Subject: Reception guide robot for our rental fleet

Hello,

We rent equipment to trade fairs, showrooms and public halls. Clients keep asking for a free-standing reception guide robot with a portrait touchscreen: a friendly figure with a head and two arms that greets visitors, points the way and leads them there. We would take 120 a year. Ours change hands weekly, get pushed, pulled and wiped down with damp cloths, and are looked after by van crews, not engineers.

It must pass doors and fit our vans: at most 650 mm across with the arms lowered, 1.7 m tall and 60 kg. It should lead at 0.6 m/s or more, manage 8 degree ramps and 5 mm sills, and run eight hours on a charge. Plan on 24 V and an average draw of 55 W.

Safety matters most. An emergency stop must halt it within 0.3 m on level floor and hold it on the ramp. It must stop when it touches someone in front, and never drive off a step. It must stand a horizontal push of 13 % of its weight at shoulder height, from any side. A 100 N sideways pull on a hand must leave no bend. A stopped or flat robot must be wheeled away without tools.

Two things are fixed. Our docks have spring contacts 160 and 175 mm above the floor, standing 25 mm proud, 24 V at 5 A. The screen is the 23.8 inch touch module we stock: 317 x 543 mm, lit area 296 x 527, 3.9 kg, M4 threads on a 100 mm square. Its lower half should lie below 1.1 m for wheelchair users.

Build cost should stay under 7,000 euros each, with no more than 15,000 euros of tooling in all. The builder is a small sheet-metal and machine shop with two fitters, and cannot pay for steel moulds.

Regards,
Fleet purchasing

**Design reasoning**

The brief describes a tall, light thing that strangers push. The load cases are an 8 degree ramp, a push at the shoulders, a pull on a hand and an emergency stop. I carry 45 kg as the rated mass. Adding up the pieces gives nearer 52 kg, an estimate for the scales to settle, so I size the drive for 52.

**Keeping the driven wheels on the floor**

The robot has to turn among people, so I want it to turn inside its own circle. With driven wheels at the back, say 150 mm behind the middle, the front rim would sweep a radius of 434 mm. With the wheels on the centre line it sweeps 284, and the screen's lower corners about 298. That layout needs castors fore and aft, and then a rigid base lifts its driven wheels at the foot of a ramp. Four fixed anti-tip wheels, 2 mm off the floor, make this worse, as they lie 228 ahead and 230 behind. On 8 degrees the floor falls away by 228 x 230 / 458 x tan 8° - 2 = 14 mm.

So each driven wheel sits on a sprung trailing arm with 20 mm of droop and 5 mm of rise, enough even for 10 degrees. The spring is squeezed from 98 to 60 mm at 2.7 N/mm, which is 103 N. With the motor's weight that puts 128 N on each wheel. The pivot is 100 mm ahead of the axle and 48 mm above the floor, so pulling adds 0.48 of the pull to the wheel's load. That helps at sills. Braking takes as much off.

The ramp asks for 52 x 9.81 x sin 8° = 71 N, and about 10 N for rolling. On wheels of 70 mm radius that is 2.8 N m each. Hub motors rated at 5 N m, with a 10 N m peak, drive directly, with no gearbox or belt for the crews to maintain. At 573 degrees a second they give 0.70 m/s.

Each hub has a spring-applied 4 N m brake, which takes hold when power goes. Together they give 2 x 4 / 0.07 = 114 N. Tyres with a grip of 0.5 pass on about 103 N facing downhill, still over 71. A knob at the back of the waist, pulled 19 mm and twisted, holds both brakes off through Bowden cables. It also opens the run circuit, so the drives stay dead while someone wheels it.

The arms are milled from 6061 and swing on bronze bushes in steel forks under a 5 mm steel base plate. I want that weight low. The battery, 170 x 186 x 95, lies there too.

**Seeing the floor, and feeling a shin**

A lidar looks out through a slot 117 to 144 mm above the floor. It cannot see steps or table tops, so a depth camera behind the visor looks 35 degrees down over the screen. The robot goes at full speed only over floor that this camera has seen. Elsewhere it goes 0.2 m/s, and four drop sensors, two at each end, look down at least 83 mm ahead of the leading castors' tread once these trail. At that speed it stops in about 40 mm.

The front base cover is itself the bumper. It floats on four rubber mounts and trips one of three switches after about 3 mm. It lands on the base plate's rim after 4.6 mm, so the rim takes the blow and the switches don't.

**A spine inside a thin skin**

I could let the covers carry the screen and arms. But they need a chest window, a hatch and seams, and they must come off in a hall. So a welded steel column carries screen, arms and head, and the covers carry only small things such as speakers and buttons. It has two 30 x 30 x 1.5 mm tubes, 90 mm between centres, between a 6 mm foot and a 6 mm shoulder frame. A 66 N push at 1,150 mm gives 66 x 919 = 60,700 N mm at the foot. Over the two tubes' 3,095 mm³ that is 20 MPa. A single post would be strong enough, but two give flat mounting for trays behind and the screen in front.

The screen leans back 10 degrees, with its middle at 954 mm. Its bent bracket passes through the chest window and bolts to the tubes, so visitors lean on steel.

**Arms that people pull**

An arm weighs about 1.1 kg with its centre some 170 mm out: 1.1 x 9.81 x 0.17 = 1.8 N m when raised level. A 24 V worm gearmotor, sold as 5 N m and rated here at 3, holds the arm without a brake. A friction coupling slips at 4.5 N m, which is 8 N at the hand, so a caught or forced arm gives way.

Sideways there is no slip, and the steel takes it. At 100 N the moment at the lower flange screws is about 53,100 N mm. The 32 x 8 mm spine has 23 mm left beside the holes there, so the stress is 53,100 / 245 = 217 MPa. S355 suits; S235 would have almost no margin. The 12 mm shoulder shaft sees about 320 MPa and the 10 mm elbow pin 290, so both are 42CrMo4, to be bought quenched and tempered, when it yields at 650 or more. Two bearings in a turned housing keep this load out of the gearbox.

A motor at the elbow would need a much thicker arm and two more drives. I use a friction joint set by hand, which saves money and leaves the arms without wires.

The head pans through a 30 to 60 tooth pair: 1.5 x 2 x 0.9 = 2.7 N m. The offset servo leaves the centre free for a hollow shaft with a 16 mm bore, which takes the head's leads. A second servo tilts the head directly, with a bearing opposite.

**Skins for 120 a year**

Injection moulds for skirt and torso would go far past 15,000 euros. Hand-laid glass fibre saves tooling but eats the two fitters' time. Vacuum-formed ABS needs only cheap forms. It asks for draft, open shapes and a trim cut, hence front and rear halves. Collar, neck, arm shells and small lugs have undercuts and bosses, so they are printed in PA12 with no tooling. Brackets are laser cut and bent. Motors, servos, castors, sensors and computers are bought.

**Building it and opening it again**

The base plate is built up first with its wheels, then the deck and column go on, then boards, shoulders and neck. The harness runs up behind the column through grommets. The base covers and front covers follow, then the screen through the chest, bolted from behind, then the rear covers, and the arms last. Each cover's leads have slack to let it stand 300 mm off. With the rear skirt, rear base cover and a small gate off, the battery slides out backwards between two posts, with 4 mm to spare on each side.

**What I can promise**

- Size: met, 568 mm across and 1,516 tall. Mass: met at 45 kg, and still at 52. A base plate up to (650 - 568) / 2 = 41 mm wider all round adds about 3 kg, so the wider robot, at some 55 before its charger, must be weighed against your 60.
- Speed: met, 0.70 m/s, but only over floor the camera has seen. Reverse is 0.2 m/s.
- Ramp: met on droop and torque, even with the anti-tip wheels 41 mm further out: 269 x 271 / 540 x tan 8° - 2 = 17 mm, of the 20 there are. Holding on it needs a tyre grip of 71 / (256 - 0.48 x 71) = 0.32, or 0.34 at 55 kg, to be tested on wet floors. So is the crest, where it rocks over its driven wheels. Sills: to be tested.
- Eight hours: not shown. 24 x 20 / 55 = 8.7 h from a new, full battery, but 7.9 once it has lost a tenth of its capacity. Electronics and lights alone are listed at about 50 W, before any driving. The draw has to be measured, and a larger battery fitted to suit.
- Emergency stop: I estimate 0.2 m; to be tested.
- Touch and steps: to be tested. The bumper answers only within about 60 degrees of straight ahead, and there is none behind. The rear base cover must become a bumper too, one that docking doesn't trip and that lets the robot only drive forward. From 0.7 m/s the robot runs on about 0.2 m after a touch, but the front bumper gives 4.6 mm: it needs a deeper, softer face, or the robot a lower speed near people. A level arm reaches 258 mm past it unsensed, so the arms must stay down while driving. Until the castors trail, the drop sensors lead them by only 39 mm, against 40 to stop, so each reversal must start slower.
- Push: to be tested, and my main worry. I estimate that it goes over at 66 N on the worst diagonal, against 66 N asked at 52 kg. There is no margin, and 25 to 40 N already rocks it by up to about 4 degrees on its springs. Driven wheels, castors and anti-tip wheels must stand further out, on a base nearer the 650 mm allowed. How far has to be worked out with the rocking included; skirt, dock strips and drop sensors must follow.
- Hand pull: met on stress in spine, shaft and elbow pin. The shoulder frame and the hub bonded into the printed forearm are to be tested.
- Wheeling away without tools: met.
- Dock: met on position. The strips sit at 160 and 175 mm, 14 mm behind the rim, within the contacts' 25. Charging: missed. The robot has no charger of its own, and the dock's 24 V can't fill a 24 V lithium battery, which needs about 29 V. A step-up charger must go between strips and battery.
- Screen: the stock module fits, and its lower half ends at 954 mm: met.
- Damp cloths: the joints have no seals, so spraying is out. Wiping is to be tested, once the four microphone ports, which open upwards in the head, have a waterproof membrane.
- Build cost and tooling: not costed, nor are the two fitters' hours for 120 a year. Both need quotes and a timed build before release. Formed and printed covers, bent brackets and unpowered elbows serve them.

One more trade-off: the forearms pass the screen by about 9 mm. The slipping shoulder is what protects a finger there. Each arm must hang 25 - 9 = 16 mm further out, as ISO 13854 asks for 25 mm where a finger could be crushed; that still fits within 650 mm.

The model that follows still lacks the wider stance, the rear bumper, a softer front one or a lower speed near people, the arm gap, the microphone membrane and the charger. All six hold up its release: the first four keep people from harm, the membrane keeps water out, and without the charger your docks can't fill the battery.

design.py (build123d, millimetres) builds the pieces and their assembly, and ends with product, the parts list, where each made piece names the folder of its shop programs. Its other words: bodies: what moves as one, the first standing still; joins: how the copies of a body hold; joints: a tree, each at 0 in the pose drawn; stops: copies that meet at the end of a range; couples: gears, screws, belts and cables; rolls: how it runs on the floor; springs: their two ends; cables: drawn only; order: each copy with the way it comes from, and how far; show: about six seconds of the product at work; along: threaded on before the wire is fixed; yearly: how many are made in a year; spec: the ratings, loads, sizes and flows of such a product; drives: what moves each axis; tools: tool points with their payload. Part 1 of 5:

FILE: design.py
"""Reception guide robot with a portrait touchscreen. It faces -y; its left hand is at +x."""
import math
from bisect import bisect
from functools import cache
from itertools import accumulate

from build123d import *


# ---------------------------------------------------------------- axes and pose
WHEEL_R, TRACK, WHEEL_W = 70, 470, 46  # 5.5 inch hub motors, as far apart as the skirt allows
WHEEL_RISE, WHEEL_DROOP = 5, 20  # up to the buffer, and down to the stop; the foot of a 10 degree ramp takes 18.3
SHOULDER_Z, UPPER_ARM, HEAD_Z = 1150, 260, 1411
ARM_POSE, ELBOW_POSE, PAN_POSE = 8, 36, 3  # forward of plumb, bent, turned to the left
ARM_RANGE, ELBOW_RANGE, PAN_RANGE, TILT_RANGE = (-20, 90), (0, 90), 45, 15
OVERTRAVEL = 5  # from the controller's limit to the stop pin

# ---------------------------------------------------------------- covers
SHELL, PRINTED, SEAM, PAINT_COAT = 3, 2.5, 0.3, 0.06  # formed wall, printed wall, half a seam's gap
RIM_R, RIM_Z, COVER_R, COVER_UNDER, COVER_WALL, COVER_EDGE = 284, 46, 277, 114, 2.6, 7
COVER_TOP = COVER_UNDER + COVER_WALL
COVER_OPENING, SLOT_BACK, SLOT_TOP = 232, -110, 144
WHEEL_ARCH = (530, 140, 20)  # under the skirt: across both wheels, length, corner
# The front cover is the bumper: it floats on rubber mounts, trips a switch at its nose or on either side after about 3, and lands on the base plate's rim after 4.6
COVER_SEAM, BUMP_ROOM, MOUNT_D = 3, 6, 15
BUMP_ANGLES, BUMP_R, BUMP_SWITCH, BUMP_HOLES, BUMP_REACH = (-40, 40, 0), 259, (27.8, 15.9, 10.3), [(-11.1, -5.15), (11.1, 5.15)], 17.8  # V3 microswitch
BUMP_HINGE, BUMP_ROLLER = -10, 23  # along the case: the long lever's roller passes its end, so the rim stops the cover and the switch doesn't
PLUG, PLUG_ANGLES, PLUG_R, HATCH_PLUG_AT = (26, 14, 10), (12, 168), 260, (-30, 1042)  # in-line plugs inside the base covers and the hatch
EYE_ANGLES, EYE_Z, EYE_H, EYE_R, EYE_SINK = (-43, 0, 43), 61, 6, 20, 7  # small slots over the rim
EYE_DIP = 20  # the sensors behind them look down at the floor 170 beyond the rim, for feet and low things
BAND_Z, BAND_R, BAND_WALL, BAND_TOP, BAND_ARC = 28, 280.5, 3, 54, 178.6  # two half rings
LED_W, LED_T, LED_ARC = 8, 2, 177  # behind the cover's rim, shining down on the band and the floor
SKIRT = [(284, 96), (276, 118), (267, 144), (246, 210), (226, 280), (208, 360), (193, 451), (181, 543), (172, 636), (165, 745), (164, 768)]  # radius, height
SKIRT_Z = (117.5, 744.5)
TRIM = [(-86, 744), (-89, 660), (-98, 560), (-114, 460), (-130, 360), (-134, 300), (-122, 255), (-90, 226), (-48, 216), (-1, 214)]  # y, z
TRIM_W, TRIM_T = 10, 1.5
GRILLE_Z, GRILLE_RINGS, GRILLE_PITCH, GRILLE_HOLE = 583, 7, 7.2, 3
SONAR_Z, SONAR_PITCH, SONAR_D, SONAR_OVAL = 455, 23, 11, (44, 22)
BELT_R, BELT_Z, BELT_DRAFT, BELT_EDGE, BELT_OPENING = 169, (745, 795), 3, 5, 156.5
# Lofted covers, as rows: height, x from, x to, y from, y to, fullness, y of the widest line. Depths
TORSO = [(795.5, -160, 160, -160, 160, 2), (822, -157, 157, -156, 156, 2), (880, -144, 144, -141, 137, 2.1), (950, -138, 138, -130, 123, 2.3),
         (1050, -141, 141, -121, 118, 2.7), (1150, -143, 143, -108, 114, 3), (1215, -133, 133, -97, 108, 2.8)]
COLLAR = [(1215.5, -133, 133, -97, 108, 2.8, 0), (1238, -123, 123, -72, 106, 2.7, 15), (1262, -111, 111, -34, 102, 2.6, 35),
          (1284, -93, 93, 8, 97, 2.4, 53), (1297, -68, 68, 36, 92, 2.2, 64), (1303, -44, 44, 52, 86, 2, 69)]
NECK = [(64, 1230), (64, 1256), (62, 1270), (53, 1285), (47.5, 1299), (47.5, 1314)]
WELL_R = 65.5  # the neck stands in a well of the collar
HEAD_A, HEAD_B, HEAD_N = 93, 105, 2.2  # half width, radius about the tilt axis, fullness
VISOR_A, VISOR_B, VISOR_N, VISOR_DROP, VISOR_T = 71, 81, 3, 7, 2
UPPER = [(-297, 241, 270, -25, 25, 2.5), (-222, 231, 268, -31, 31, 2.4), (-111, 196, 252, -41, 41, 2.3), (-28, 146, 227, -51, 51, 2.3), (69, 56, 184, -50, 50, 2.2)]  # from the shoulder axis
FORE = [(-282, 190, 211, -17, 17, 2.2), (-210, 184, 222, -30, 30, 2.3), (-140, 186, 229, -35, 35, 2.3), (-70, 193, 233, -33, 33, 2.4), (31, 206, 230, -23, 23, 2.5)]  # from the elbow axis
UPPER_ENDS, FORE_ENDS = (24, 45), (34, 22)  # depths of their rounded ends
CAP_X = 146  # flat face of the shoulder cap
SCREEN_W, SCREEN_H, SCREEN_CORNER, SCREEN_LEAN, SCREEN_FOOT = 350, 568, 14, 10, (0, -245, 674)
LIT, PANEL, BEZEL_T, BEZEL_LIP = (296, 527), (317, 543), 18, 3
WINDOW, REBATE = (LIT[0] + 2, LIT[1] + 2), (PANEL[0] + 1.5, PANEL[1] + 1.5)
VESA, VESA_BOSS = 100, 6  # VESA 100, M4
BACK_TUB, BACK_DEPTH, BACK_WALL, BACK_WINDOW = (304, 522), 24, 2.7, (138, 162)
BACK_SCREWS = [(x, y) for x in (-167, 167) for y in (-255, -85, 85, 255)]
CHEST_WINDOW = (140, 214, 950)  # width, height, middle
COWL = (156, 236, 3)  # width, height, middle above the screen's
HATCH, HATCH_Y, HATCH_WINDOW = (134, 204, 1025), 131, (96, 160)
HATCH_SCREWS = [(x, HATCH[2] + z) for x in (-57, 57) for z in (-90, 90)]
FAN_Z, FAN_PITCH, FAN_T, STOP_Z, RESET_AT = 988, 50, 10, 1072, (32, 1042)
DOCK, DOCK_Y, DOCK_WINDOW = (128, 74, 183), 268, (112, 58)  # charging panel at the back
STRIP, STRIP_Z, STRIP_PITCH, SWITCH_AT, JACK_AT, RECEIVER_AT = (90, 10, 1.5), (160, 175), 76, (-30, 197), (30, 197), (0, 197)
LIMITER, LIMITER_FLANGE, LUG_T = (5, 3.2, 3.5), (8, 1.5), 0.8  # a brass sleeve through the panel takes each terminal's clamp load
SPEAKER_Y, SPEAKER_PCD = 150, 120
REAR_SONARS, REAR_SONAR_Z = (-152, 152), 330
LUG_ANGLES, LUG_R, LUG_Z = (-140, -97, -83, 83, 97, 140), 216, 192
BELT_ANGLES, BELT_SCREW_Z = (-135, -45, 45, 135), (733, 807)
COLLAR_ANGLES, COLLAR_SCREW_Z = (-150, -30, 30, 150), 1204
LAP_W, LAP_SCREW_Y = 32, 9  # strips behind the side seams, bonded to the front halves and screwed to the rear ones
SKIRT_LAP, SKIRT_LAP_SCREWS, TORSO_LAP, TORSO_LAP_SCREWS = (300, 660), (380, 600), (840, 1110), (900, 1060)

# ---------------------------------------------------------------- chassis
PLATE_R, PLATE_Z, PLATE_T = 273, 79, 5
PLATE_TOP = PLATE_Z + PLATE_T
DECK_R, DECK_Z, DECK_T = 230, 220, 5
DECK_TOP = DECK_Z + DECK_T
CASTORS = [(s * x, y) for s in (1, -1) for x, y in ((135, -174), (140, 170))]  # as far out as they can swivel between light band and pivot forks
CASTOR_R, CASTOR_TRAIL, CASTOR_HOLES, CASTOR_PLATE_T = 31.5, 22, 38, 3
# Fixed castors just off the floor take a push fore or aft, and the drive wheels on their buffers one from the side
ANTI_TIP, ANTI_TIP_LIFT = [(s * x, y) for s in (1, -1) for x, y in ((74, -228), (58, 230))], 2
POSTS = [(s * x, y) for s in (1, -1) for x, y in ((108, -90), (190, 105), (96, 198))]  # with its gate and the rear base cover off, the battery slides out between the rear two
PILLAR_ANGLES, PILLAR_R = (-153, -112, -68, -27, 27, 68, 112, 153), 241
# Each wheel trails a pivot. Pulling adds 0.48 of the pull to the wheel's load, for sills; braking takes as much off
CARRIER_X, PIVOT_Y, PIVOT_Z = 180, -100, 48
_slope = lambda lift: math.degrees(math.asin((WHEEL_R + lift - PIVOT_Z) / math.hypot(PIVOT_Y, WHEEL_R - PIVOT_Z)))
CARRIER_DROOP, CARRIER_RISE = round(_slope(0) - _slope(-WHEEL_DROOP), 1), round(_slope(WHEEL_RISE) - _slope(0), 1)
FORK_W, FORK_H, FORK_L, FORK_BACK, FORK_GAP, FORK_LEAD_IN = 40, 45, 46, 8, 30, 1
PIVOT_SLEEVE_L = (FORK_W + FORK_GAP) / 2 + 1  # it slides in through the outer cheek and is clamped to the inner one, so the bolt bends neither
FORK_SCREWS, FORK_DOWELS, FORK_DOWEL_HOLE, PIVOT_HOLE = [(-9, 0), (9, 0)], [(0, -16), (0, 16)], 4.1, 8.1
PIVOT_D, BUSH_D, BUSH_L, BUSH_FLANGE, END_PLAY = 12, 16, 12, (22, 2), 0.4
CARRIER_T, CARRIER_TOP, STEM_HALF, BOSS_R, NOSE = FORK_GAP - 2 * BUSH_FLANGE[1] - END_PLAY, 96, 23, 14, 22
AXLE_D, AXLE_FLAT, CLAMP_Y, CLAMP_T, CLAMP_GAP = 15, 6.5, 15, 8, 0.3
BRAKE_D, BRAKE_W, BUFFER_D, BUFFER_H, BUFFER_STUD = 76, 17, 15, 8, 6
LEVER_R, LEVER_W, LEVER_T, LEVER_SWING = 56, 10, 3, 20  # turned so far either way, the lever lifts the brake's armature
RELEASE_PULL = round(LEVER_R * math.sin(math.radians(LEVER_SWING)))
SPRING_D, SPRING_WIRE, SPRING_COILS, SPRING_FREE, SPRING_FITTED = 22, 2.2, 11.5, 98, 60  # 2.7 N/mm; with the motor's weight it presses each wheel down with 128 N, and with 80 at the foot of a ramp
BATTERY, BATTERY_Y, TRAY_T, TRAY_LIP, TRAY_BACK = (170, 186, 95), 113, 1.5, 24, 186
GATE_W, GATE_BACK, GATE_SCREWS = 72, 246, [(-25, 238), (25, 238)]
PAD_FREE, PAD_FITTED = 3, 2  # foam under the straps
STRAP_Y, STRAP_X = (BATTERY_Y - 45, BATTERY_Y + 45), 99
DRIVER_Y, DRIVER_HOLES = -48, (136, 50)
LIDAR_Y, LIDAR_Z, LIDAR_D, LIDAR_HOLES, LIDAR_FEET = -210, 101, 76, 36, (54, -228)
DROP_ANGLES, DROP_R = (-153, -27, 27, 153), 264  # each looks straight down, just outside a castor's swivel and over 80 ahead of its tread
LINER_T, LINER_SCREWS = 2, [(x, SLOT_BACK + 14) for x in (-60, 60)]
LINER_EAR = [(230, 140), (239, 140), (247, COVER_TOP + 1), (230, COVER_TOP + 1)]  # x, z: closes the slot in front of a wheel
PLATE_GROMMETS, DECK_GROMMETS = [(98, -50), (-98, -50)], [(120, 120), (-120, 120), (0, -150)]
GROMMET_HOLE, LINER_HOLE, ACCESS_HOLE = 26, 14, 9
DECK_NOTCH, AXLE_RELIEF = (80, 203), (138, 32)  # for the leads of battery and rear skirt: width, y; for a motor's cable: x, width
CARRIER_SLOT, LEAD_NOTCH = (44, 112, -10), (44, 14)  # width, length, y; in the plate's rim, for a base cover's leads: width, depth
PLATE_WINDOWS = [(150, 130, 90), (110, 56, DRIVER_Y)]  # under battery tray and driver: width, length, y

# ---------------------------------------------------------------- column
TUBE, TUBE_WALL, COLUMN_X, COLUMN_Y = 30, 1.5, 45, -50
COLUMN_BACK = COLUMN_Y + TUBE / 2
FOOT, FOOT_T, FOOT_Y, FOOT_BOLTS = 186, 6, -35, 160
WAIST_R, WAIST_Z, WAIST_T, WAIST_PCD = 150, 758, 3, 272
WAIST_TOP, WAIST_RING, WAIST_HUB, WAIST_SPOKE = WAIST_Z + WAIST_T, 128, (132, 96, -24), 24  # hub: width, length, y
RELEASE_Y, RELEASE_Z, RELEASE_W, RELEASE_T, RELEASE_SCREWS = 149, 777, 60, 2, [(-22, 136), (22, 136)]  # the brake release, at the back of the belt
RELEASE_THREAD, RELEASE_COLLAR, RELEASE_TAIL, RELEASE_ROD = 12, (16, 21), 44, (8, 14)  # diameters, and lengths from the bracket's face
FRAME_X, FRAME_TOP, FRAME_T, FRAME_Y, FRAME_LOW, FRAME_TOE = 93, 1200, 6, (-72, 72), 1112, 36
TRAY_W, TRAY_Z, UPPER_TRAY_Z, BOARD_TRAY_T = 200, (270, 690), (890, 1010), 4
TRAY_SCREWS = [(x, z) for x in (-COLUMN_X, COLUMN_X) for z in (TRAY_Z[0] + 10, 430, TRAY_Z[1] - 10)]
UPPER_TRAY_SCREWS = [(x, z) for x in (-COLUMN_X, COLUMN_X) for z in (UPPER_TRAY_Z[0] + 8, UPPER_TRAY_Z[1] - 8)]
COMPUTER_Z, COMPUTER_HOLES, TRAY_WINDOW = (360, 500), (164, 80), (140, 96)
CONVERTER_Z, CONVERTER_X, CONVERTER_HOLES = 620, 48, 68
SLEEVE_D = 10  # a sleeve through each tube takes the bracket bolt's pull
BRACKET_W, BRACKET_T, BRACKET_HALF, BRACKET_FLANGE = 130, 2.5, 70, 29
BOARD_T, BOARD_LIFT = 1.6, 8
POWER_BOARD, CHASSIS_BOARD, UPPER_BOARD = (150, 90), (110, 80), (140, 84)
POWER_AT, CHASSIS_AT, UPPER_BOARD_Z = (0, 152), (0, 15), 950
# Plugs on the boards: x, y of pin 1
POWER_PLUGS = {"battery": (-54, 35), "wheels": (-58, -36), "arms": (-12, -37), "stop": (5, -34), "left brake": (19, -37), "right brake": (30, -37),
               "12 V": (44, -36), "5 V": (55, -36), "chassis": (68, 6), "panel": (34, 38)}
CHASSIS_PLUGS = {"supply": (-42, 32), "front light": (-18, 32), "rear light": (-7, 32), "link": (5, 32), "rear skirt": (22, 32),
                 "driver": (-40, -32), "front sonar": (-26, -32), "drop": (-12, -32), "eyes": (8, -32)}
UPPER_PLUGS = {"supply": (-44, -34), "link": (-16, -34), "fan": (6, -34), "left motor": (-44, 34), "left encoder": (-32, 34), "pan": (-15, 34), "tilt": (4, 34), "right encoder": (22, 34), "right motor": (42, 34)}

# ---------------------------------------------------------------- shoulder and arm; places along the axis count from the robot's middle
GEARBOX_X, GEARBOX_HOLES = (9, 43), [(x, y) for x in (-14, 26) for y in (-14, 14)]
MOTOR_PLATE_T, MOUNT_HOLES = 4, [(x, y) for x in (-12, 12) for y in (-26, 26)]
COUPLING_X, COUPLING_D, SET_SCREW_X = (48, 76), 28, (54.5, 69)
HOUSING_X, PILOT_D = FRAME_X - FRAME_T, 40
# Turned pieces, as steps of (diameter, length)
SLIP_FIT = 0.03  # journals go into their bearings by hand, with retaining compound
BEARING_SPAN = 30
HOUSING_OUT, HOUSING_IN = [(PILOT_D - 0.1, FRAME_T), (68, 6), (48, 29)], [(28, BEARING_SPAN + 8), (25, 3)]
HOUSING_FLANGE = FRAME_T + HOUSING_OUT[1][1]
SPACER_OUT, SPACER_IN = [(27.9, BEARING_SPAN - 8)], [(24.5, BEARING_SPAN - 8)]
SHAFT_X, SHAFT_OUT, SHAFT_FLAT, SHAFT_GROOVE = 62, [(12 - SLIP_FIT, 63), (16, 51), (40, 6)], (5.5, 13), (9, 23.85, 1.15)
FLANGE_X, FLANGE_PCD = SHAFT_X + sum(length for _, length in SHAFT_OUT), 30
ENCODER_PCD, ENCODER_T, STOP_R, CROSS_PIN_X = 34, 7, 19, 132
# Hardened pins that take a hand's force on an arm or the head: diameter, length, and depth in a blind hole
SHOULDER_PIN, CROSS_PIN, STOP_PIN, PAN_PIN = (5, 22, 14), (6, 30), (4, 14), (3, 20, 10)
PIN_OVER, PIN_UNDER = 0.01, 0.02  # an m6 pin is so much over its size, and its hole is reamed so much under
PIN_LAP = round(math.degrees(math.asin((SHOULDER_PIN[0] + CROSS_PIN[0]) / 2 / STOP_R)), 1)  # between the centres of two stop pins that touch
STOP_ANGLES = (ARM_RANGE[0] - OVERTRAVEL - PIN_LAP, ARM_RANGE[1] + OVERTRAVEL + PIN_LAP)
SPINE_T, SPINE_W, SPINE_X = 8, 32, 246  # spine, shaft and frame spring back from a sideways tug of 100 N at the hand
ARM_SCREWS, ARM_POSTS = [(164, 32), (170, -36), (235, -185)], [(215.5, -90), (250, -225)]
ELBOW_PIN_X, ELBOW_PIN_OUT, ELBOW_HOLES = 211, [(9.95, 23.5), (32, 11.5)], 16
ELBOW_DOWELS, ELBOW_DOWEL_HOLE, ELBOW_DOWEL_DEPTH = 22, 4.03, 9  # two dowels take the torque of the elbow's stops into the spine
HUB_X, HUB_OUT, HUB_IN, HUB_KEY = 212, [(33, 20.5)], [(22, 12), (10, 8.5)], (13.75, 3, 3.5)  # key: radius, diameter, depth
ELBOW_HUB, ELBOW_STOP_R = (HUB_X + HUB_IN[0][1], HUB_X + HUB_OUT[0][1]), 12.3
TRACK_W, TRACK_DEPTH, TRACK_ARC = STOP_PIN[0] + 0.4, 4.5, ELBOW_RANGE[1] - 1.6
ELBOW_SPRING_D, ELBOW_WIRE, ELBOW_COILS, ELBOW_FREE, ELBOW_FITTED = 16, 1.8, 2.5, 19.5, 11  # presses the friction washer with 120 N
POST_OUT = [(14, DECK_Z - PLATE_TOP)]
ROD_SEAT, ROD_END = CARRIER_TOP + SPRING_FITTED, CARRIER_TOP + BUFFER_H + WHEEL_RISE  # the spring's upper seat, and the face that the buffer meets
ROD_OUT = [(10, ROD_SEAT - ROD_END - 6), (17, 6), (SPRING_D, DECK_Z - ROD_SEAT)]
ROD_LEAD_IN = 1.5  # as the wheel droops the spring leans on the stem; this cone leads its coils back on
ROD_TIP = [(ROD_OUT[0][0] / 2 - ROD_LEAD_IN, 0), (ROD_OUT[0][0] / 2, ROD_LEAD_IN)]  # radius, z

# ---------------------------------------------------------------- neck and head
PAN_HOUSING_Z, PAN_HOUSING_OUT, PAN_HOUSING_IN, PAN_PCD = 1174, [(47.9, 26), (66, 9)], [(34, 2), (37, 33)], 57
PAN_SCREW_ANGLES = (-150, -80, 80, 150)  # clear of the turning stop pin
PAN_BEARING_Z, PAN_HOUSING_GROOVE = (1176, 1198.5), (39, 31.5, 1.6)
PAN_SPACER_OUT, PAN_SPACER_IN = [(36.9, 15.5)], [(33.5, 15.5)]
PAN_SHAFT_Z, PAN_SHAFT_OUT, PAN_SHAFT_IN = 1172, [(25 - SLIP_FIT, 33.5), (28, 4.5), (48, 5), (27.95, 130)], [(16, 173)]
PAN_SHAFT_GROOVE, PAN_STOP_R = (23.9, 2.7, 1.3), 28
PAN_STOP_ANGLE = PAN_RANGE + OVERTRAVEL + round(math.degrees(math.asin((STOP_PIN[0] + PAN_PIN[0]) / 2 / PAN_STOP_R)))
MODULE, PINION_TEETH, WHEEL_TEETH, GEAR_W, GEAR_Z, BACKLASH = 1, 30, 60, 8, 1215, 0.15
GEAR_CENTRES, WHEEL_PCD, YOKE_PCD, HORN_PCD = MODULE * (PINION_TEETH + WHEEL_TEETH) / 2, 36, 22, 14
SERVO_HOLES, SERVO_WINDOW, HORN_FACE = [(x, y) for x in (-14, 34) for y in (-5, 5)], (40.6, 20.6), 15  # standard 40 x 20 servo case
COLLAR_PILLARS = [(x, y) for x in (-48, 48) for y in (-18, 18)]
NECK_SCREW_R = 37
YOKE_X, YOKE_T, YOKE_W, YOKE_TOP, YOKE_HOLE = 42, 3, 38, 23, 14
YOKE_Z = PAN_SHAFT_Z + sum(length for _, length in PAN_SHAFT_OUT) - HEAD_Z
NECK_SLOT, SHUTTER_R, SHUTTER_T, SHUTTER_W, SHUTTER_ARC, SHUTTER_SCREWS = (92, 32), 99, 2, 30, 84, [(-22, 0), (22, 0)]
FACE_Y, FACE_T, FACE_SCREWS = -55, 3, [(x, z) for x in (-68, 68) for z in (-20, 20)]
HEAD_SCREWS = [(x, z) for x in (-52, 52) for z in (-67, 67)]
DISPLAY_HOLES, CAMERA_Z, SHELF_Z, MIC_Z, MIC_X = [(x, z) for x in (-54, 54) for z in (-30, 30)], 51, 67, 88, (-27, -9, 9, 27)
MIC_Y, MIC_CAPSULE, MIC_PORT, MIC_SEAL, MIC_SQUEEZE = -12, 6, 3, (66, 12, 3), 0.9  # a foam gasket seals each capsule to its own port
MIC_SEAT = MIC_Z + MIC_CAPSULE + MIC_SEAL[2] - MIC_SQUEEZE
DEPTH_CAMERA, DEPTH_HOLES, DEPTH_AT, DEPTH_DIP = (60, 17, 11), [(-22, 0), (22, 0)], (0, -58, -50), 35  # behind the visor; it looks down over the screen

# ---------------------------------------------------------------- frames
UPRIGHT = Plane(origin=(0, 0, 0), x_dir=(0, 0, 1), z_dir=(0, 1, 0))  # lofts run up along z
SIDEWAYS = Plane(origin=(0, 0, 0), x_dir=(0, 0, 1), z_dir=(1, 0, 0))  # the same, with the widest line at front and back
ALONG_X, FLIP, REARWARD, FORWARD = Rot(0, 90, 0), Rot(180, 0, 0), Rot(-90, 0, 0), Rot(90, 0, 0)
LOW, HIGH = (Align.CENTER, Align.CENTER, Align.MIN), (Align.CENTER, Align.CENTER, Align.MAX)
SCREEN = Pos(*SCREEN_FOOT) * Rot(90 - SCREEN_LEAN, 0, 0) * Pos(0, SCREEN_H / 2, 0)
PITCH = {2.5: 0.45, 3: 0.5, 4: 0.7, 5: 0.8, 6: 1, 8: 1.25}
CLEAR = {3: 3.4, 4: 4.5, 5: 5.5, 6: 6.6, 8: 9}
POST_THREAD, CLAMP_THREAD, ELBOW_THREAD, SPINE_THREAD, M3_THREAD, M4_THREAD = 15, 14, 16, 7.2, 6.5, 7.5  # depths of blind holes
CENTRE_HOLE = 2  # depth, for the tailstock
PILOT, PILOT_DEPTH = 2.3, 12  # for 2.9 thread-forming screws

# Bent pieces: plane of the profile, its middle line, thickness
BEND_R = {6: 8, 8: 18}  # inside radius in thick plate; in sheet it is one thickness
_tray, _lid = TRAY_T / 2, TRAY_T + BATTERY[2] + PAD_FITTED + TRAY_T / 2
_wall, _end = BATTERY[0] / 2 + 1.25, BATTERY[1] / 2 + 1.25
BATTERY_TRAY_FOLD = (Plane.YZ, [(-_end, TRAY_LIP), (-_end, _tray), (TRAY_BACK - BATTERY_Y, _tray)], TRAY_T)
GATE_FOLD = (Plane.YZ, [(BATTERY_Y + _end, TRAY_LIP), (BATTERY_Y + _end, _tray), (GATE_BACK, _tray)], TRAY_T)
STRAP_FOLD = (Plane.XZ, [(-107, 3 * _tray), (-_wall, 3 * _tray), (-_wall, _lid), (_wall, _lid), (_wall, 3 * _tray), (107, 3 * _tray)], TRAY_T)
_seat = LIDAR_Z - PLATE_TOP - _tray
LIDAR_FOLD = (Plane.XZ, [(-62, _tray), (-42, _tray), (-42, _seat), (42, _seat), (42, _tray), (62, _tray)], TRAY_T)
LINER_FOLD = (Plane.YZ, [(SLOT_BACK + 22, PLATE_TOP + 1), (SLOT_BACK + 1, PLATE_TOP + 1), (SLOT_BACK + 1, SLOT_TOP + 1), (-270, SLOT_TOP + 1)], LINER_T)
_back, _sole = RELEASE_Y - RELEASE_T / 2, WAIST_TOP + RELEASE_T / 2
RELEASE_FOLD = (Plane.YZ, [(WAIST_RING, _sole), (_back, _sole), (_back, RELEASE_Z + 13)], RELEASE_T)
_leg, _top = FRAME_X - FRAME_T / 2, FRAME_TOP - FRAME_T / 2
FRAME_FOLD = (Plane.XZ, [(-_leg, FRAME_LOW), (-_leg, _top), (_leg, _top), (_leg, FRAME_LOW)], FRAME_T)
_low, _high = [(SCREEN * Pos(0, y, -BEZEL_T - VESA_BOSS - BRACKET_T / 2)).position for y in (-BRACKET_HALF, BRACKET_HALF)]
_face = COLUMN_Y - TUBE / 2 - BRACKET_T / 2
BRACKET_FOLD = (Plane.YZ, [(_face, _low.Z - BRACKET_FLANGE), (_face, _low.Z), (_low.Y, _low.Z), (_high.Y, _high.Z), (_face, _high.Z), (_face, _high.Z + BRACKET_FLANGE)], BRACKET_T)
BRACKET_BOLTS = [(x, z) for x in (-COLUMN_X, COLUMN_X) for z in (round(_low.Z - 18), round(_high.Z + 18))]
_inner, _outer = FLANGE_X + SPINE_T / 2, SPINE_X + SPINE_T / 2
SPINE_FOLD = (Plane.XZ, [(_inner, 19), (_inner, -30), (_outer, -160), (_outer, -UPPER_ARM - SPINE_W / 2)], SPINE_T)
_arm = YOKE_X - YOKE_T / 2
YOKE_FOLD = (Plane.XZ, [(-_arm, YOKE_TOP), (-_arm, YOKE_Z + YOKE_T / 2), (_arm, YOKE_Z + YOKE_T / 2), (_arm, YOKE_TOP)], YOKE_T)


# ================================================================ lofts through rows
def section(x, y0, y1, z0, z1, n, mid, slope, side):
    """The outline across X at x: y0 to y1 wide at height mid, z0 to z1 high. n: 2 an ellipse, 3 full, 6 nearly square; (above, below) if they differ. Both halves lean in from mid by slope, the draft."""
    y, half, edges = (y0 + y1) / 2, (y1 - y0) / 2, []
    for high, power in zip((z1 - mid, z0 - mid), n if isinstance(n, tuple) else (n, n)):
        if abs(high) < 1e-6:
            edges.append(Edge.make_line((x, y1, mid), (x, y0, mid)))
            continue
        lean = min(slope * abs(high), 0.6 * half)
        turns = [k * math.pi / 400 for k in range(401)]
        rise = [abs(math.sin(t)) ** (2 / power) if 0 < k < 400 else 0 for k, t in enumerate(turns)]
        fine = [Vector(x, y + (half - lean * r) * math.copysign(abs(math.cos(t)) ** (2 / power), math.cos(t)), mid + high * r) for t, r in zip(turns, rise)]
        run = [0, *accumulate((b - a).length for a, b in zip(fine, fine[1:]))]
        spots = [(bisect(run, s := run[-1] * k / 12) - 1, s) for k in range(1, 12)]
        points = [fine[0], *(fine[i] + (fine[i + 1] - fine[i]) * ((s - run[i]) / (run[i + 1] - run[i])) for i, s in spots), fine[-1]]
        ways = [Vector(0, -lean, way * high).normalized() * (run[-1] / 12) for way in (1, -1)]
        edges.append(Edge.make_spline(points, ways, parameters=list(range(13)), scale=False))
    return Wire([edges[side < 0], Edge.make_line((x, y0, mid), (x, y1, mid))] if side else edges)


def rounded(s, depth, how):
    """Rows that close the end s over depth: a "dome", a barrel about "y" or "z" (which narrows at its tip, for draft), or "flat" with an edge of that radius."""
    x, y0, y1, z0, z1, n, mid = s
    y, out = (y0 + y1) / 2, []
    for f in (0.12, 0.2, 0.3, 0.4, 0.5, 0.6, 0.7, 0.8, 0.87, 0.93, 0.97, 0.99, 1):
        fy, fz = {"dome": (f, f), "y": (1, f), "z": (f, 1 - (1 - f) ** 4 * 1.3), "flat": (1, 1)}[how]
        edge = abs(depth) * (1 - f) * (how == "flat")
        out.append((x + depth * (1 - math.sqrt(1 - f * f)), y + (y0 - y) * fy + edge, y + (y1 - y) * fy - edge, mid + (z0 - mid) * fz + edge, mid + (z1 - mid) * fz - edge, n, mid))
    return out


def even(rows):
    """Rows at even steps, on curves that pass through the given ones and never overshoot them: a loft through uneven sections bulges."""
    flat = [(*r[:5], *(r[5] if isinstance(r[5], tuple) else (r[5], r[5])), r[6]) for r in rows]
    steps = [math.hypot(b[0] - a[0], max(abs(v - u) for u, v in zip(a[1:5], b[1:5]))) for a, b in zip(flat, flat[1:])]
    rates = [[(v - u) / h for u, v in zip(a, b)] for a, b, h in zip(flat, flat[1:], steps)]
    slopes = [rates[0], *([2 * p * q / (p + q) if p * q > 0 else 0 for p, q in zip(a, b)] for a, b in zip(rates, rates[1:])), rates[-1]]
    out, count = [], min(max(round(sum(steps) / 15), 20), 40)
    for i in range(count):
        s, k = i * sum(steps) / (count - 1), 0
        while k < len(steps) - 1 and s > steps[k]:
            s, k = s - steps[k], k + 1
        t, h = s / steps[k], steps[k]
        r = [(1 + 2 * t) * (1 - t) ** 2 * a + t * (1 - t) ** 2 * h * p + t * t * (3 - 2 * t) * b + t * t * (t - 1) * h * q for a, b, p, q in zip(flat[k], flat[k + 1], slopes[k], slopes[k + 1])]
        out.append((*r[:5], (r[5], r[6]), r[7]))
    return out


def laid(rows, wall, start, end, past):
    rows = [(*r[:5], r[5] if len(r) > 5 else 2.5, r[6] if len(r) > 6 else (r[3] + r[4]) / 2) for r in rows]
    if wall:
        slope = lambda k, i: (rows[min(k + 1, len(rows) - 1)][i] - rows[max(k - 1, 0)][i]) / (rows[min(k + 1, len(rows) - 1)][0] - rows[max(k - 1, 0)][0])
        rows = [(r[0], *(r[i] + wall * math.hypot(1, slope(k, i)) * (1 if i % 2 else -1) for i in range(1, 5)), *r[5:]) for k, r in enumerate(rows)]
    for way, how in ((1, start), (-1, end)):
        first, rest = (rows[0], rows[1:]) if way > 0 else (rows[-1], rows[-2::-1])
        first = (first[0] + way * (wall if how else -past * bool(wall)), *first[1:])
        rows = ((rounded(first, way * max(how[0] - wall, 1), how[1]) if how else [first]) + rest)[::way]
    return even(rows)


def body(rows, wall=0.0, start=None, end=None, side=0, past=1.0, draft=1.5, at=Plane.XY):
    """A smooth solid along X through rows (x, y0, y1, z0, z1, n, mid); n and mid may be left off; mid = z0 (a flat bottom) is for solid bodies with square or dome ends only.
    start, end: (depth, "dome", "y", "z" or "flat") closes that end inside the first or last x, round or with an edge radius, and the next row lies further in than depth; None cuts it square and leaves it open.
    With wall: the room inside, which runs past an open end. side: 1 or -1 gives only what lies above or below mid; a room then reaches 1 past it, so that a half shell is the one less the other. at: where X, Y and Z lie."""
    rows = [(*r[:6], r[6] - side * bool(wall)) for r in laid(rows, wall, start, end, past)]
    near = [(rows[max(k - 1, 0)], rows[min(k + 1, len(rows) - 1)]) for k in range(len(rows))]
    steep = [min(math.hypot(1, max(abs(b[1] - a[1]), abs(b[2] - a[2])) / (b[0] - a[0])), 4) for a, b in near]
    return Solid.make_loft([at * section(*r, math.tan(math.radians(draft)) * s, side) for r, s in zip(rows, steep)])


# ================================================================ shared features
def grid(width, height, x=0, y=0):
    return [(x + i * width / 2, y + j * height / 2) for i in (-1, 1) for j in (-1, 1)]


def circle_of(pcd, count, start=0):
    return [(pcd / 2 * math.cos(a), pcd / 2 * math.sin(a)) for a in (math.radians(start + 360 * k / count) for k in range(count))]


def from_front(radius, angle):
    """The point at that radius, so many degrees round from straight ahead."""
    return radius * math.sin(math.radians(angle)), -radius * math.cos(math.radians(angle))


def board_holes(size, x=0, y=0):
    return grid(size[0] - 10, size[1] - 10, x, y)


def grille():
    return [(0, GRILLE_Z)] + [(x, GRILLE_Z + z) for k in range(1, GRILLE_RINGS + 1) for x, z in circle_of(2 * k * GRILLE_PITCH, 6 * k, 90)]


def oval(a, b, n, count=32):
    """Points round a superellipse."""
    bulge = lambda v: math.copysign(abs(round(v, 12)) ** (2 / n), v)
    return [(a * bulge(math.cos(t)), b * bulge(math.sin(t))) for t in (2 * math.pi * k / count for k in range(count))]


def stepped(steps, inside=False, chamfer=0.5):
    """(radius, z) along turned steps, with a chamfer on every corner that stands out."""
    out, z, way = [], 0, -1 if inside else 1
    for k, (d, length) in enumerate(steps):
        for end, other in ((0, k - 1), (1, k + 1)):
            drop = (d - steps[other][0]) / 2 * way if 0 <= other < len(steps) else 9
            c = min(chamfer, drop / 3)
            corner = [(d / 2 - way * c, z + end * length), (d / 2, z + end * length + (c if end == 0 else -c))] if drop > 0 else [(d / 2, z + end * length)]
            out += corner[::-1] if end else corner
        z += length
    return out


def half_section(outer, inner=None, chamfer=0.5):
    """The sketch that a turned piece is revolved from."""
    skin = stepped(outer, chamfer=chamfer)
    core = stepped(inner, True, chamfer)[::-1] if inner else [(0, skin[-1][1]), (0, 0)]
    with BuildSketch(Plane.XZ) as sketch:
        Polygon(*skin, *core, align=None)
    return sketch.sketch


def ring(outer, inner, height, z=0):
    with BuildPart() as part:
        with BuildSketch(Plane.XY.offset(z)):
            Circle(outer / 2)
            Circle(inner / 2, mode=Mode.SUBTRACT)
        extrude(amount=height)
    return part.part


def blind_depth(d, depth):
    return depth + 3 * PITCH[d]


@cache
def tapped(d, depth):
    """A blind thread, going down from z = 0, with its tap drill's end."""
    core, deep = (d - PITCH[d]) / 2, blind_depth(d, depth)
    with BuildPart() as part:
        with BuildSketch(Plane.XZ):
            Polygon((0, 0), (0, -deep - 0.6 * core), (core, -deep), (core, -depth), (d / 2, -depth), (d / 2, 0), align=None)
        revolve(axis=Axis.Z)
    return part.part


def drilled(places, d, depth):
    """Blind holes that end in the drill's point."""
    with Locations(*places):
        Cylinder(d / 2, depth, align=HIGH, mode=Mode.SUBTRACT)
        with Locations((0, 0, -depth)):
            Cone(0, d / 2, 0.3 * d, align=HIGH, mode=Mode.SUBTRACT)


def bore(places, d, depth, both=False, mode=Mode.SUBTRACT):
    """Holes (or bosses) that go down each place's z axis."""
    with Locations(*places):
        Cylinder(d / 2, depth * (2 if both else 1), align=Align.CENTER if both else HIGH, mode=mode)


def holes(points, d):
    """Round holes in the open sketch."""
    with Locations(*points):
        Circle(d / 2, mode=Mode.SUBTRACT)


def on_level(points, z, turn=Rot()):
    return [Pos(x, y, z) * turn for x, y in points]


def on_wall(points, y, turn=REARWARD):
    return [Pos(x, y, z) * turn for x, z in points]


def bent_profile(fold, grow=0):
    """The section of a bent sheet: one thickness throughout, round in the bends. grow: room on each side."""
    plane, line, t = fold
    radius, t = BEND_R.get(t, t) - grow, t + 2 * grow
    points = [Vector(*p) for p in line]
    ways = [(b - a).normalized() for a, b in zip(points, points[1:])]
    left = [Vector(-w.Y, w.X) for w in ways]
    mitres = [left[0], *((a + b) / (1 + a.dot(b)) for a, b in zip(left, left[1:])), left[-1]]
    with BuildSketch(plane) as sketch:
        Polygon(*(p - m * t / 2 for p, m in zip(points, mitres)), *[p + m * t / 2 for p, m in zip(points, mitres)][::-1], align=None)
        for p, m, a, b in zip(points[1:], mitres[1:], ways, ways[1:]):
            inward = m * math.copysign(t / 2, a.cross(b).Z)
            fillet(sketch.vertices().sort_by_distance(p + inward)[0], radius)
            fillet(sketch.vertices().sort_by_distance(p - inward)[0], radius + t)
    return sketch.sketch


def spot(skin, start, way):
    """Where a ray from inside leaves a skin, with z along the normal there."""
    point, normal = max(skin.find_intersection_points(Axis(start, way)), key=lambda hit: hit[0].dot(Vector(way)))
    normal = normal if normal.dot(Vector(way)) > 0 else -normal
    return Location(Plane(point, x_dir=Vector(0, 0, 1).cross(normal), z_dir=normal))


def gear_outline(teeth):
    """Involute teeth, 20 degrees; a tooth points along +x."""
    pitch, angle = MODULE * teeth / 2, math.radians(20)
    base, tip, root = pitch * math.cos(angle), pitch + MODULE, pitch - 1.25 * MODULE
    involute = lambda a: math.tan(a) - a
    half = lambda r: (math.pi * MODULE / 2 - BACKLASH) / (2 * pitch) + involute(angle) - involute(math.acos(min(base / r, 1)))
    at = lambda r, a: (r * math.cos(a), r * math.sin(a))
    radii, step = [root + (tip - root) * k / 4 for k in range(5)], 2 * math.pi / teeth
    with BuildSketch() as sketch:
        with BuildLine():
            for a in (k * step for k in range(teeth)):
                Spline(*[at(r, a - half(r)) for r in radii])
                ThreePointArc(at(tip, a - half(tip)), at(tip, a), at(tip, a + half(tip)))
                Spline(*[at(r, a + half(r)) for r in radii[::-1]])
                ThreePointArc(at(root, a + half(root)), at(root, a + step / 2), at(root, a + step - half(root)))
        make_face()
    return sketch.sketch


# ================================================================ the skin
def moved_in(points, wall):
    """(radius, z) points, moved in by a wall's thickness."""
    near = [(points[max(k - 1, 0)], points[min(k + 1, len(points) - 1)]) for k in range(len(points))]
    return [(r - wall * math.hypot(1, (b[0] - a[0]) / (b[1] - a[1])), z) for (r, z), (a, b) in zip(points, near)]


def spun(points):
    with BuildPart() as part:
        with BuildSketch(Plane.XZ):
            with BuildLine():
                Spline(*points)
                Polyline(points[-1], (0, points[-1][1]), (0, points[0][1]), points[0])
            make_face()
        revolve(axis=Axis.Z)
    return part.part


@cache
def skirt_skin(wall=0):
    with BuildLine() as profile:
        Spline(*moved_in(SKIRT, wall))
    with BuildPart() as part:
        for point in [profile.line @ (k / 12) for k in range(13)]:
            with BuildSketch(Plane.XY.offset(point.Y)):
                Circle(point.X)
        loft()
    return part.part


@cache
def torso_skin(side, wall=0):
    """side: -1 the front half, 1 the rear half. The room inside is a little fuller, for an even wall."""
    return body([(*row, n + wall * (n - 2) / 120, side * (SEAM + 0.8 * bool(wall))) for *row, n in TORSO], wall, side=side, past=0.2, at=UPRIGHT)


@cache
def head_skin(wall=0):
    """Round about the tilt axis, so that it nods in the neck's cup."""
    with BuildLine() as profile:
        Spline(*oval(HEAD_A - wall, HEAD_B - wall, HEAD_N, 24)[:13], tangents=((0, 1), (0, -1)))
    with BuildPart() as part:
        for point in [profile.line @ (0.02 + 0.08 * k) for k in range(13)]:
            with BuildSketch(Plane.YZ.offset(point.X)):
                Circle(point.Y)
        loft()
    return part.part


def visor_outline(grow=0):
    return [(x, z - VISOR_DROP) for x, z in oval(VISOR_A + grow, VISOR_B + grow, VISOR_N)]


@cache
def visor_prism(grow=0):
    with BuildPart() as part:
        with BuildSketch(Plane.XZ.offset(20)):
            with BuildLine():
                Spline(*visor_outline(grow), periodic=True)
            make_face()
        extrude(amount=HEAD_B)
    return part.part


def limb(rows, ends, wall):
    """Rows on the one smooth curve through the given ones, closed like an egg over the depths in ends."""
    at = lambda z: [sum(r[i] * math.prod((z - q[0]) / (r[0] - q[0]) for q in rows if q is not r) for r in rows) for i in range(1, 6)]
    low, high = rows[0][0] + ends[0], rows[-1][0] - ends[1]
    closing = [(math.sqrt(1 - f * f), f) for f in (0.12, 0.25, 0.4, 0.55, 0.7, 0.82, 0.92, 0.98)]
    stations = [(low - (ends[0] - wall) * t, f) for t, f in closing] + [(low + (high - low) * k / 12, 1) for k in range(13)] + [(high + (ends[1] - wall) * t, f) for t, f in closing[::-1]]
    out = []
    for z, f in stations:
        row, above = at(z), at(z + 1)
        sides = [row[i] + wall * math.hypot(1, above[i] - row[i]) * (-1) ** i for i in range(4)]
        middles = [(sides[i] + sides[i ^ 1]) / 2 for i in range(4)]
        out.append((z, *(m + (v - m) * f for v, m in zip(sides, middles)), row[4]))
    return out


@cache
def upper_arm_skin(wall=0):
    with BuildPart() as part:
        add(body([(z, y0, y1, x0, x1, n) for z, x0, x1, y0, y1, n in limb(UPPER, UPPER_ENDS, wall)], draft=0, at=SIDEWAYS))
        Box(2 * (CAP_X + wall), 300, 800, mode=Mode.SUBTRACT)
    return part.part


@cache
def forearm_skin(wall=0):
    return body(limb(FORE, FORE_ENDS, wall), draft=0, at=UPRIGHT)


@cache
def on_skirt(angle, z):
    return Rot(0, 0, angle) * spot(skirt_skin(), (0, 0, z), (0, -1, 0))


@cache
def on_torso(angle, z):
    way = from_front(1, angle)
    return spot(torso_skin(1 if way[1] > 0 else -1), (0, 0, z), (*way, 0)) * Pos(0, 0, PAINT_COAT)


def over_belt(angle):
    """The seat of a screw in the torso's foot, which is round there."""
    radius = math.hypot(*tuple(on_torso(BELT_ANGLES[0], BELT_SCREW_Z[1]).position)[:2])
    return Rot(0, 0, angle) * Pos(0, -radius, BELT_SCREW_Z[1]) * Rot(85, 0, 0)


def facing(side, angles):
    return [a for a in angles if (abs(a) > 90) == (side > 0)]


def beside_seam(on, heights):
    """Angle and height of the screws that lie behind the left seam."""
    return [(90 + math.degrees(LAP_SCREW_Y / on(91, z).position.X), z) for z in heights]


def lap_screws(on, heights):
    return [on(s * a, z) for s in (1, -1) for a, z in beside_seam(on, heights)]


def skirt_screws(side):
    return ([on_skirt(a, LUG_Z) for a in facing(side, LUG_ANGLES)] + [on_skirt(a, BELT_SCREW_Z[0]) for a in facing(side, BELT_ANGLES)]
            + lap_screws(on_skirt, SKIRT_LAP_SCREWS) * (side > 0))


def torso_screws(side):
    return ([over_belt(a) for a in facing(side, BELT_ANGLES)] + [on_torso(a, COLLAR_SCREW_Z) for a in facing(side, COLLAR_ANGLES)]
            + lap_screws(on_torso, TORSO_LAP_SCREWS) * (side > 0))


def hatch_seats():
    return [Pos(x, round(spot(torso_skin(1), (x, 0, z), (0, 1, 0)).position.Y) + 6, z) * REARWARD for x, z in HATCH_SCREWS]


PAD = Pos(0, 0, -SHELL - 0.24)  # from a screw's seat outside a shell to the boss behind it


def insert_bosses(seats, length=10):
    bore([s * PAD for s in seats], 10, length, mode=Mode.ADD)
    bore([s * PAD for s in seats], 5, 8.5)


def tub_profile(rim, top, edge, wall, low):
    """Half the section of a formed tub, or of the room under its wall; rim and top are (radius, z)."""
    radius = lambda z: rim[0] - wall + (top[0] - rim[0]) * (z - rim[1]) / (top[1] - rim[1])
    with BuildSketch(Plane.XZ) as sketch:
        Polygon((0, low), (radius(low), low), (radius(top[1] - wall), top[1] - wall), (0, top[1] - wall), align=None)
        fillet(sketch.vertices().group_by(Axis.Y)[-1].sort_by(Axis.X)[-1], edge - wall)
    return sketch.sketch


def cover_profile(wall=0, low=RIM_Z):
    return tub_profile((RIM_R, RIM_Z), (COVER_R, COVER_TOP), COVER_EDGE, wall, low)


# ================================================================ covers
def cover_opening(side):
    """It runs on past the seam. The front half is notched, to slide past the lidar."""
    with BuildSketch() as sketch:
        Circle(COVER_OPENING)
        RectangleRounded(*WHEEL_ARCH)
        low, high = (SLOT_BACK - BUMP_ROOM, 25) if side < 0 else (-25, RIM_R)
        with Locations((0, (low + high) / 2)):
            Rectangle(2 * RIM_R, high - low, mode=Mode.INTERSECT)
        fillet([v for v in sketch.vertices() if round(v.Y) in (low, high) or round(math.hypot(v.X, v.Y)) == COVER_OPENING], 10)
        if side < 0:
            with Locations((0, (LIDAR_Y + SLOT_BACK) / 2)):
                SlotCenterToCenter(SLOT_BACK - LIDAR_Y, LIDAR_D + 2 * BUMP_ROOM, rotation=90)
    return sketch.sketch


def pillars(side):
    return [from_front(PILLAR_R, a) for a in facing(side, PILLAR_ANGLES)]


def base_cover_half(side):
    seats = [on_skirt(0, BELT_SCREW_Z[0]), over_belt(0)]
    low, high, foot, under = BELT_SCREW_Z[0] - 7, BELT_SCREW_Z[1] + 7, WAIST_TOP, BELT_Z[1] - COVER_WALL - 0.05
    toe, rim = WAIST_PCD / 2 - 7, WAIST_R + 0.5
    with BuildPart() as part:
        with BuildSketch(Plane.YZ):
            Polygon(*[(-r, z) for r, z in ((rim, low), (160.5, low), (160.5, foot), (162.5, under - 3), (161, under), (152, under), (152, high), (147, high),
                                           (147, foot + 4), (toe, foot + 4), (toe, foot), (rim, foot))], align=None)
        extrude(amount=10, both=True)
        insert_bosses(seats)
        bore([Pos(0, -WAIST_PCD / 2, foot + 4)], CLEAR[4], 4)
    return part.part


def torso_half(side):
    with BuildPart() as part:
        add(torso_skin(side))
        add(torso_skin(side, SHELL), mode=Mode.SUBTRACT)
        with BuildSketch(Plane.XZ):
            with Locations((0, CHEST_WINDOW[2] if side < 0 else HATCH[2])):
                RectangleRounded(*(CHEST_WINDOW[:2] if side < 0 else HATCH_WINDOW), 6)
            if side > 0:
                with Locations(*HATCH_SCREWS):
                    Circle(PILOT / 2)
        extrude(amount=-side * 200, mode=Mode.SUBTRACT)
        bore([Pos(0, 0, SHOULDER_Z) * ALONG_X], 22, 200, both=True)
        bore(torso_screws(side), 5, 6, both=True)
    return part.part


@cache
def make_torso_front():
    return torso_half(-1)


@cache
def make_torso_rear():
    return torso_half(1)


def seam_strip(room, on, span, heights):
    """Lies on the inside of both halves at the left seam, and fits the right one as well."""
    across = [LAP_W * k / 4 for k in range(-2, 3)]
    with BuildPart() as part:
        for z in (span[0] + (span[1] - span[0]) * k / 12 for k in range(13)):
            outer = [(spot(room, (0, max(abs(y), 0.5), z), (1, 0, 0)).position.X - 0.1, y) for y in across]
            inner = [(x - PRINTED - 0.5, y) for x, y in outer]
            with BuildSketch(Plane.XY.offset(z)):
                with BuildLine():
                    ThreePointArc(*outer[:3])
                    ThreePointArc(*outer[2:])
                    Line(outer[-1], inner[-1])
                    ThreePointArc(*inner[::-2])
                    Line(inner[0], outer[0])
                make_face()
        loft()
        seats = [on(b, z) * PAD for a, z in beside_seam(on, heights) for b in (a, 180 - a)]
        bore([s * Pos(0, 0, -1) for s in seats], 10, 9, mode=Mode.ADD)
        bore(seats, 5, 8.5, both=True)
    return part.part


@cache
def make_skirt_seam_strip():
    return seam_strip(skirt_skin(SHELL), on_skirt, SKIRT_LAP, SKIRT_LAP_SCREWS)


@cache
def make_torso_seam_strip():
    return seam_strip(torso_skin(1, SHELL), on_torso, TORSO_LAP, TORSO_LAP_SCREWS)


@cache
def make_rear_hatch():
    inside, fan = HATCH_Y - PRINTED, grid(FAN_PITCH, FAN_PITCH, 0, FAN_Z)
    with BuildPart() as part:
        with BuildSketch(Plane.XZ.offset(-HATCH_Y)):
            with Locations((0, HATCH[2])):
                RectangleRounded(*HATCH[:2], 12)
        extrude(amount=35)
        fillet(part.edges().group_by(Axis.Y)[-1], 3)
        with BuildSketch(Plane.XZ.offset(-inside)):
            with Locations((0, HATCH[2])):
                RectangleRounded(HATCH[0] - 6, HATCH[1] - 6, 9)
        extrude(amount=35, mode=Mode.SUBTRACT)
        bore(on_wall(HATCH_SCREWS, inside), 10, 30, mode=Mode.ADD)
        add(torso_skin(1).moved(Pos(0, 0.06, 0)), mode=Mode.SUBTRACT)
        bore(on_wall(fan, inside), 7, 8, mode=Mode.ADD)
        bore(on_wall(fan, inside + 1.3), PILOT, 10)
        bore(on_wall(HATCH_SCREWS, HATCH_Y), 3.3, 40)
        bore([s * FLIP for s in hatch_seats()], 6.4, 20)
        bore(on_wall([(0, STOP_Z)], HATCH_Y), 22.4, 4)  # 22 mm panel hole
        bore(on_wall([RESET_AT], HATCH_Y), 12.4, 4)  # 12 mm panel hole
        with BuildSketch(Plane.XZ.offset(-HATCH_Y)):
            for k in range(-3, 4):
                with Locations((0, FAN_Z + 7 * k)):
                    SlotOverall(38 if abs(k) == 3 else 54, 4)
        extrude(amount=PRINTED, mode=Mode.SUBTRACT)
    return part.part


@cache
def make_hatch_frame():
    with BuildPart() as part:
        with BuildSketch(Plane.XZ.offset(-90)):
            with Locations((0, HATCH[2])):
                RectangleRounded(HATCH[0] - 8, HATCH[1] - 10, 8)
                RectangleRounded(HATCH_WINDOW[0] + 2, HATCH_WINDOW[1] + 2, 7, mode=Mode.SUBTRACT)
            holes(HATCH_SCREWS, PILOT)
        extrude(amount=-50)
        add(torso_skin(1, SHELL).moved(Pos(0, -0.06, 0)), mode=Mode.INTERSECT)
        add(torso_skin(1, SHELL).moved(Pos(0, -6, 0)), mode=Mode.SUBTRACT)
    return part.part


@cache
def make_collar():
    floor, low = NECK[0][1], COLLAR[0][0]
    outer = body(COLLAR, draft=0, at=UPRIGHT)
    rim = lambda inset, z: Face(UPRIGHT * section(z, *[v + inset * s for v, s in zip(COLLAR[0][1:5], (1, -1, 1, -1))], *COLLAR[0][5:], 0, 0))
    with BuildPart() as room:
        add(body(COLLAR, PRINTED, draft=0, at=UPRIGHT))
        with Locations((0, 0, low + 3)):
            Box(400, 400, 74, align=LOW, mode=Mode.INTERSECT)
        bore([Pos(0, 0, floor - PRINTED) * FLIP], 2 * (WELL_R + PRINTED), 100)
    with BuildPart() as part:
        add(outer)
        add(room.part, mode=Mode.SUBTRACT)
        extrude(rim(SHELL + 1.2, low + 1), 21, dir=(0, 0, -1))
        extrude(rim(SHELL + 5, low + 4), 30, dir=(0, 0, -1), mode=Mode.SUBTRACT)
        bore([Pos(0, 0, floor) * FLIP], 2 * WELL_R, 100)
        insert_bosses([on_torso(a, COLLAR_SCREW_Z) for a in COLLAR_ANGLES])
        neck_screws = on_level(circle_of(2 * NECK_SCREW_R, 3, -90), floor)
        bore(on_level(COLLAR_PILLARS, floor), 10, floor - FRAME_TOP, mode=Mode.ADD)
        bore(neck_screws, 7, PILOT_DEPTH, mode=Mode.ADD)
        bore(on_level(COLLAR_PILLARS, floor), CLEAR[3], 40)
        bore(neck_screws, PILOT, PILOT_DEPTH)
        bore([Pos(0, 0, floor)], 46, 5)
    return part.part


@cache
def make_neck_sleeve():
    floor = NECK[0][1]
    with BuildPart() as part:
        add(spun(NECK))
        add(spun(moved_in(NECK, PRINTED)), mode=Mode.SUBTRACT)
        add(ring(2 * NECK[0][0] - 2, 46, 3, floor))
        bore(on_level(COLLAR_PILLARS, floor + 3), 8, 3)
        bore(on_level(circle_of(2 * NECK_SCREW_R, 3, -90), floor + 3), 3.3, 3)
    return part.part


def head_slab(outer, inner, y0, y1, width=300):
    with BuildPart() as part:
        add(head_skin(outer))
        add(head_skin(inner), mode=Mode.SUBTRACT)
        with Locations((0, (y0 + y1) / 2, 0)):
            Box(width, y1 - y0, 300, mode=Mode.INTERSECT)
    return part.part


def head_pillars(places, d, wall):
    with BuildPart() as part:
        bore(places, d, HEAD_B, mode=Mode.ADD)
        add(head_skin(wall), mode=Mode.INTERSECT)
    return part.part


@cache
def make_head_front():
    bed = VISOR_T + 0.1
    with BuildPart() as ledge:
        add(head_slab(bed, bed + 2, -HEAD_B, -28))
        add(visor_prism(-5), mode=Mode.SUBTRACT)
    with BuildPart() as seat:
        with Locations((0, MIC_Y, MIC_SEAT)):
            Box(MIC_SEAL[0] + 2, MIC_SEAL[1] + 2, 12, align=LOW)
        add(head_skin(1), mode=Mode.INTERSECT)
    with BuildPart() as part:
        add(head_slab(0, PRINTED, -HEAD_B - 1, -0.2))
        add(seat.part)
        add(visor_prism(0.3), mode=Mode.SUBTRACT)
        add(ledge.part)
        add(head_slab(PRINTED - 0.5, PRINTED + 2, -6, -1, 154))
        add(head_slab(PRINTED + 0.3, PRINTED + 1.8, -2, 4, 150))
        add(head_pillars(on_wall(HEAD_SCREWS, 0), 8, bed + 0.2))
        add(head_pillars(on_wall(FACE_SCREWS, FACE_Y), 8, bed + 0.2))
        bore(on_wall(HEAD_SCREWS, 0) + on_wall(FACE_SCREWS, FACE_Y), 4, 6.5)
        with BuildSketch(Plane.XY.offset(-80)):
            SlotOverall(*NECK_SLOT, rotation=90)
        extrude(amount=-40, mode=Mode.SUBTRACT)
        bore(on_level([(x, MIC_Y) for x in MIC_X], HEAD_B + 1), MIC_PORT, 15)  # microphone ports
    return part.part


@cache
def make_head_rear():
    with BuildPart() as part:
        add(head_slab(0, PRINTED, 0.2, HEAD_B + 1))
        add(head_pillars(on_wall(HEAD_SCREWS, 0, FORWARD), 10, 1))
        bore(on_wall(HEAD_SCREWS, 0, FORWARD), CLEAR[3], 10)
        bore(on_wall(HEAD_SCREWS, 3, FORWARD), 6.6, HEAD_B)
        with BuildSketch(Plane.XY.offset(-80)):
            SlotOverall(*NECK_SLOT, rotation=90)
        extrude(amount=-40, mode=Mode.SUBTRACT)
    return part.part


@cache
def make_visor():
    with BuildPart() as part:
        add(head_slab(0, VISOR_T, -HEAD_B - 1, -25))
        add(visor_prism(), mode=Mode.INTERSECT)
    return part.part


def upper_arm_half(side):
    """The seam stays open, so that the screws draw both halves onto the edges of the spine."""
    turn = REARWARD if side < 0 else FORWARD
    with BuildPart() as bosses:
        bore(on_wall(ARM_SCREWS, SEAM * side, turn), 9.4, 70, mode=Mode.ADD)
        bore(on_wall(ARM_POSTS, 2 * side, turn), 14, 70, mode=Mode.ADD)
        add(upper_arm_skin(1), mode=Mode.INTERSECT)
        extrude(bent_profile(SPINE_FOLD, 0.15), SPINE_W / 2, both=True, mode=Mode.SUBTRACT)
    with BuildPart() as part:
        add(upper_arm_skin())
        add(upper_arm_skin(PRINTED), mode=Mode.SUBTRACT)
        with Locations((200, side * (50 + SEAM), -100)):
            Box(200, 100, 500, mode=Mode.INTERSECT)
        add(bosses.part)
        bore([Pos(CAP_X + 5, 0, 0) * ALONG_X], 19, 10)
        bore([Pos(SPINE_X, 0, -UPPER_ARM) * ALONG_X], ELBOW_PIN_OUT[1][0] + 0.6, 20)
        if side < 0:
            bore(on_wall(ARM_SCREWS, 0), PILOT, PILOT_DEPTH)
        else:
            bore(on_wall(ARM_SCREWS, 0, FORWARD), 3.3, 10)
            bore(on_wall(ARM_SCREWS, 3, FORWARD), 6.4, 70)
    return part.part


def mirrored(shape):
    with BuildPart() as part:
        add(shape.mirror(Plane.YZ))
    return part.part


@cache
def make_left_arm_front():
    return upper_arm_half(-1)


@cache
def make_left_arm_rear():
    return upper_arm_half(1)


@cache
def make_right_arm_front():
    return mirrored(make_left_arm_front())


@cache
def make_right_arm_rear():
    return mirrored(make_left_arm_rear())


@cache
def make_forearm():
    far, hub = ELBOW_HUB[1], HUB_OUT[0][0]
    key_r, key_d, key_depth = HUB_KEY
    with BuildPart() as room:
        add(forearm_skin(2))
        bore([Pos(250, 0, 0) * ALONG_X], hub + 5, 60)
    with BuildPart() as part:
        add(forearm_skin())
        add(room.part, mode=Mode.SUBTRACT)
        bore([Pos(far, 0, 0) * ALONG_X], hub + 4, 12, mode=Mode.ADD)
        bore([Pos(far + 5, 0, 0) * ALONG_X], hub + 6, 5)
        bore([Pos(far, 0, 0) * ALONG_X], hub + 0.2, far - HUB_X)
        bore([Pos(HUB_X + key_depth - 0.5, 0, key_r) * ALONG_X], key_d - 0.3, key_depth, mode=Mode.ADD)  # clocks the hub
        bore([Pos(HUB_X, 0, 0) * ALONG_X], HUB_IN[0][0], 20)
        bore([Pos(HUB_X + 6, 0, -5)], 7, 17)  # powder outlets
        bore([Pos(192, 0, -215) * ALONG_X], 5, 12)
    return part.part
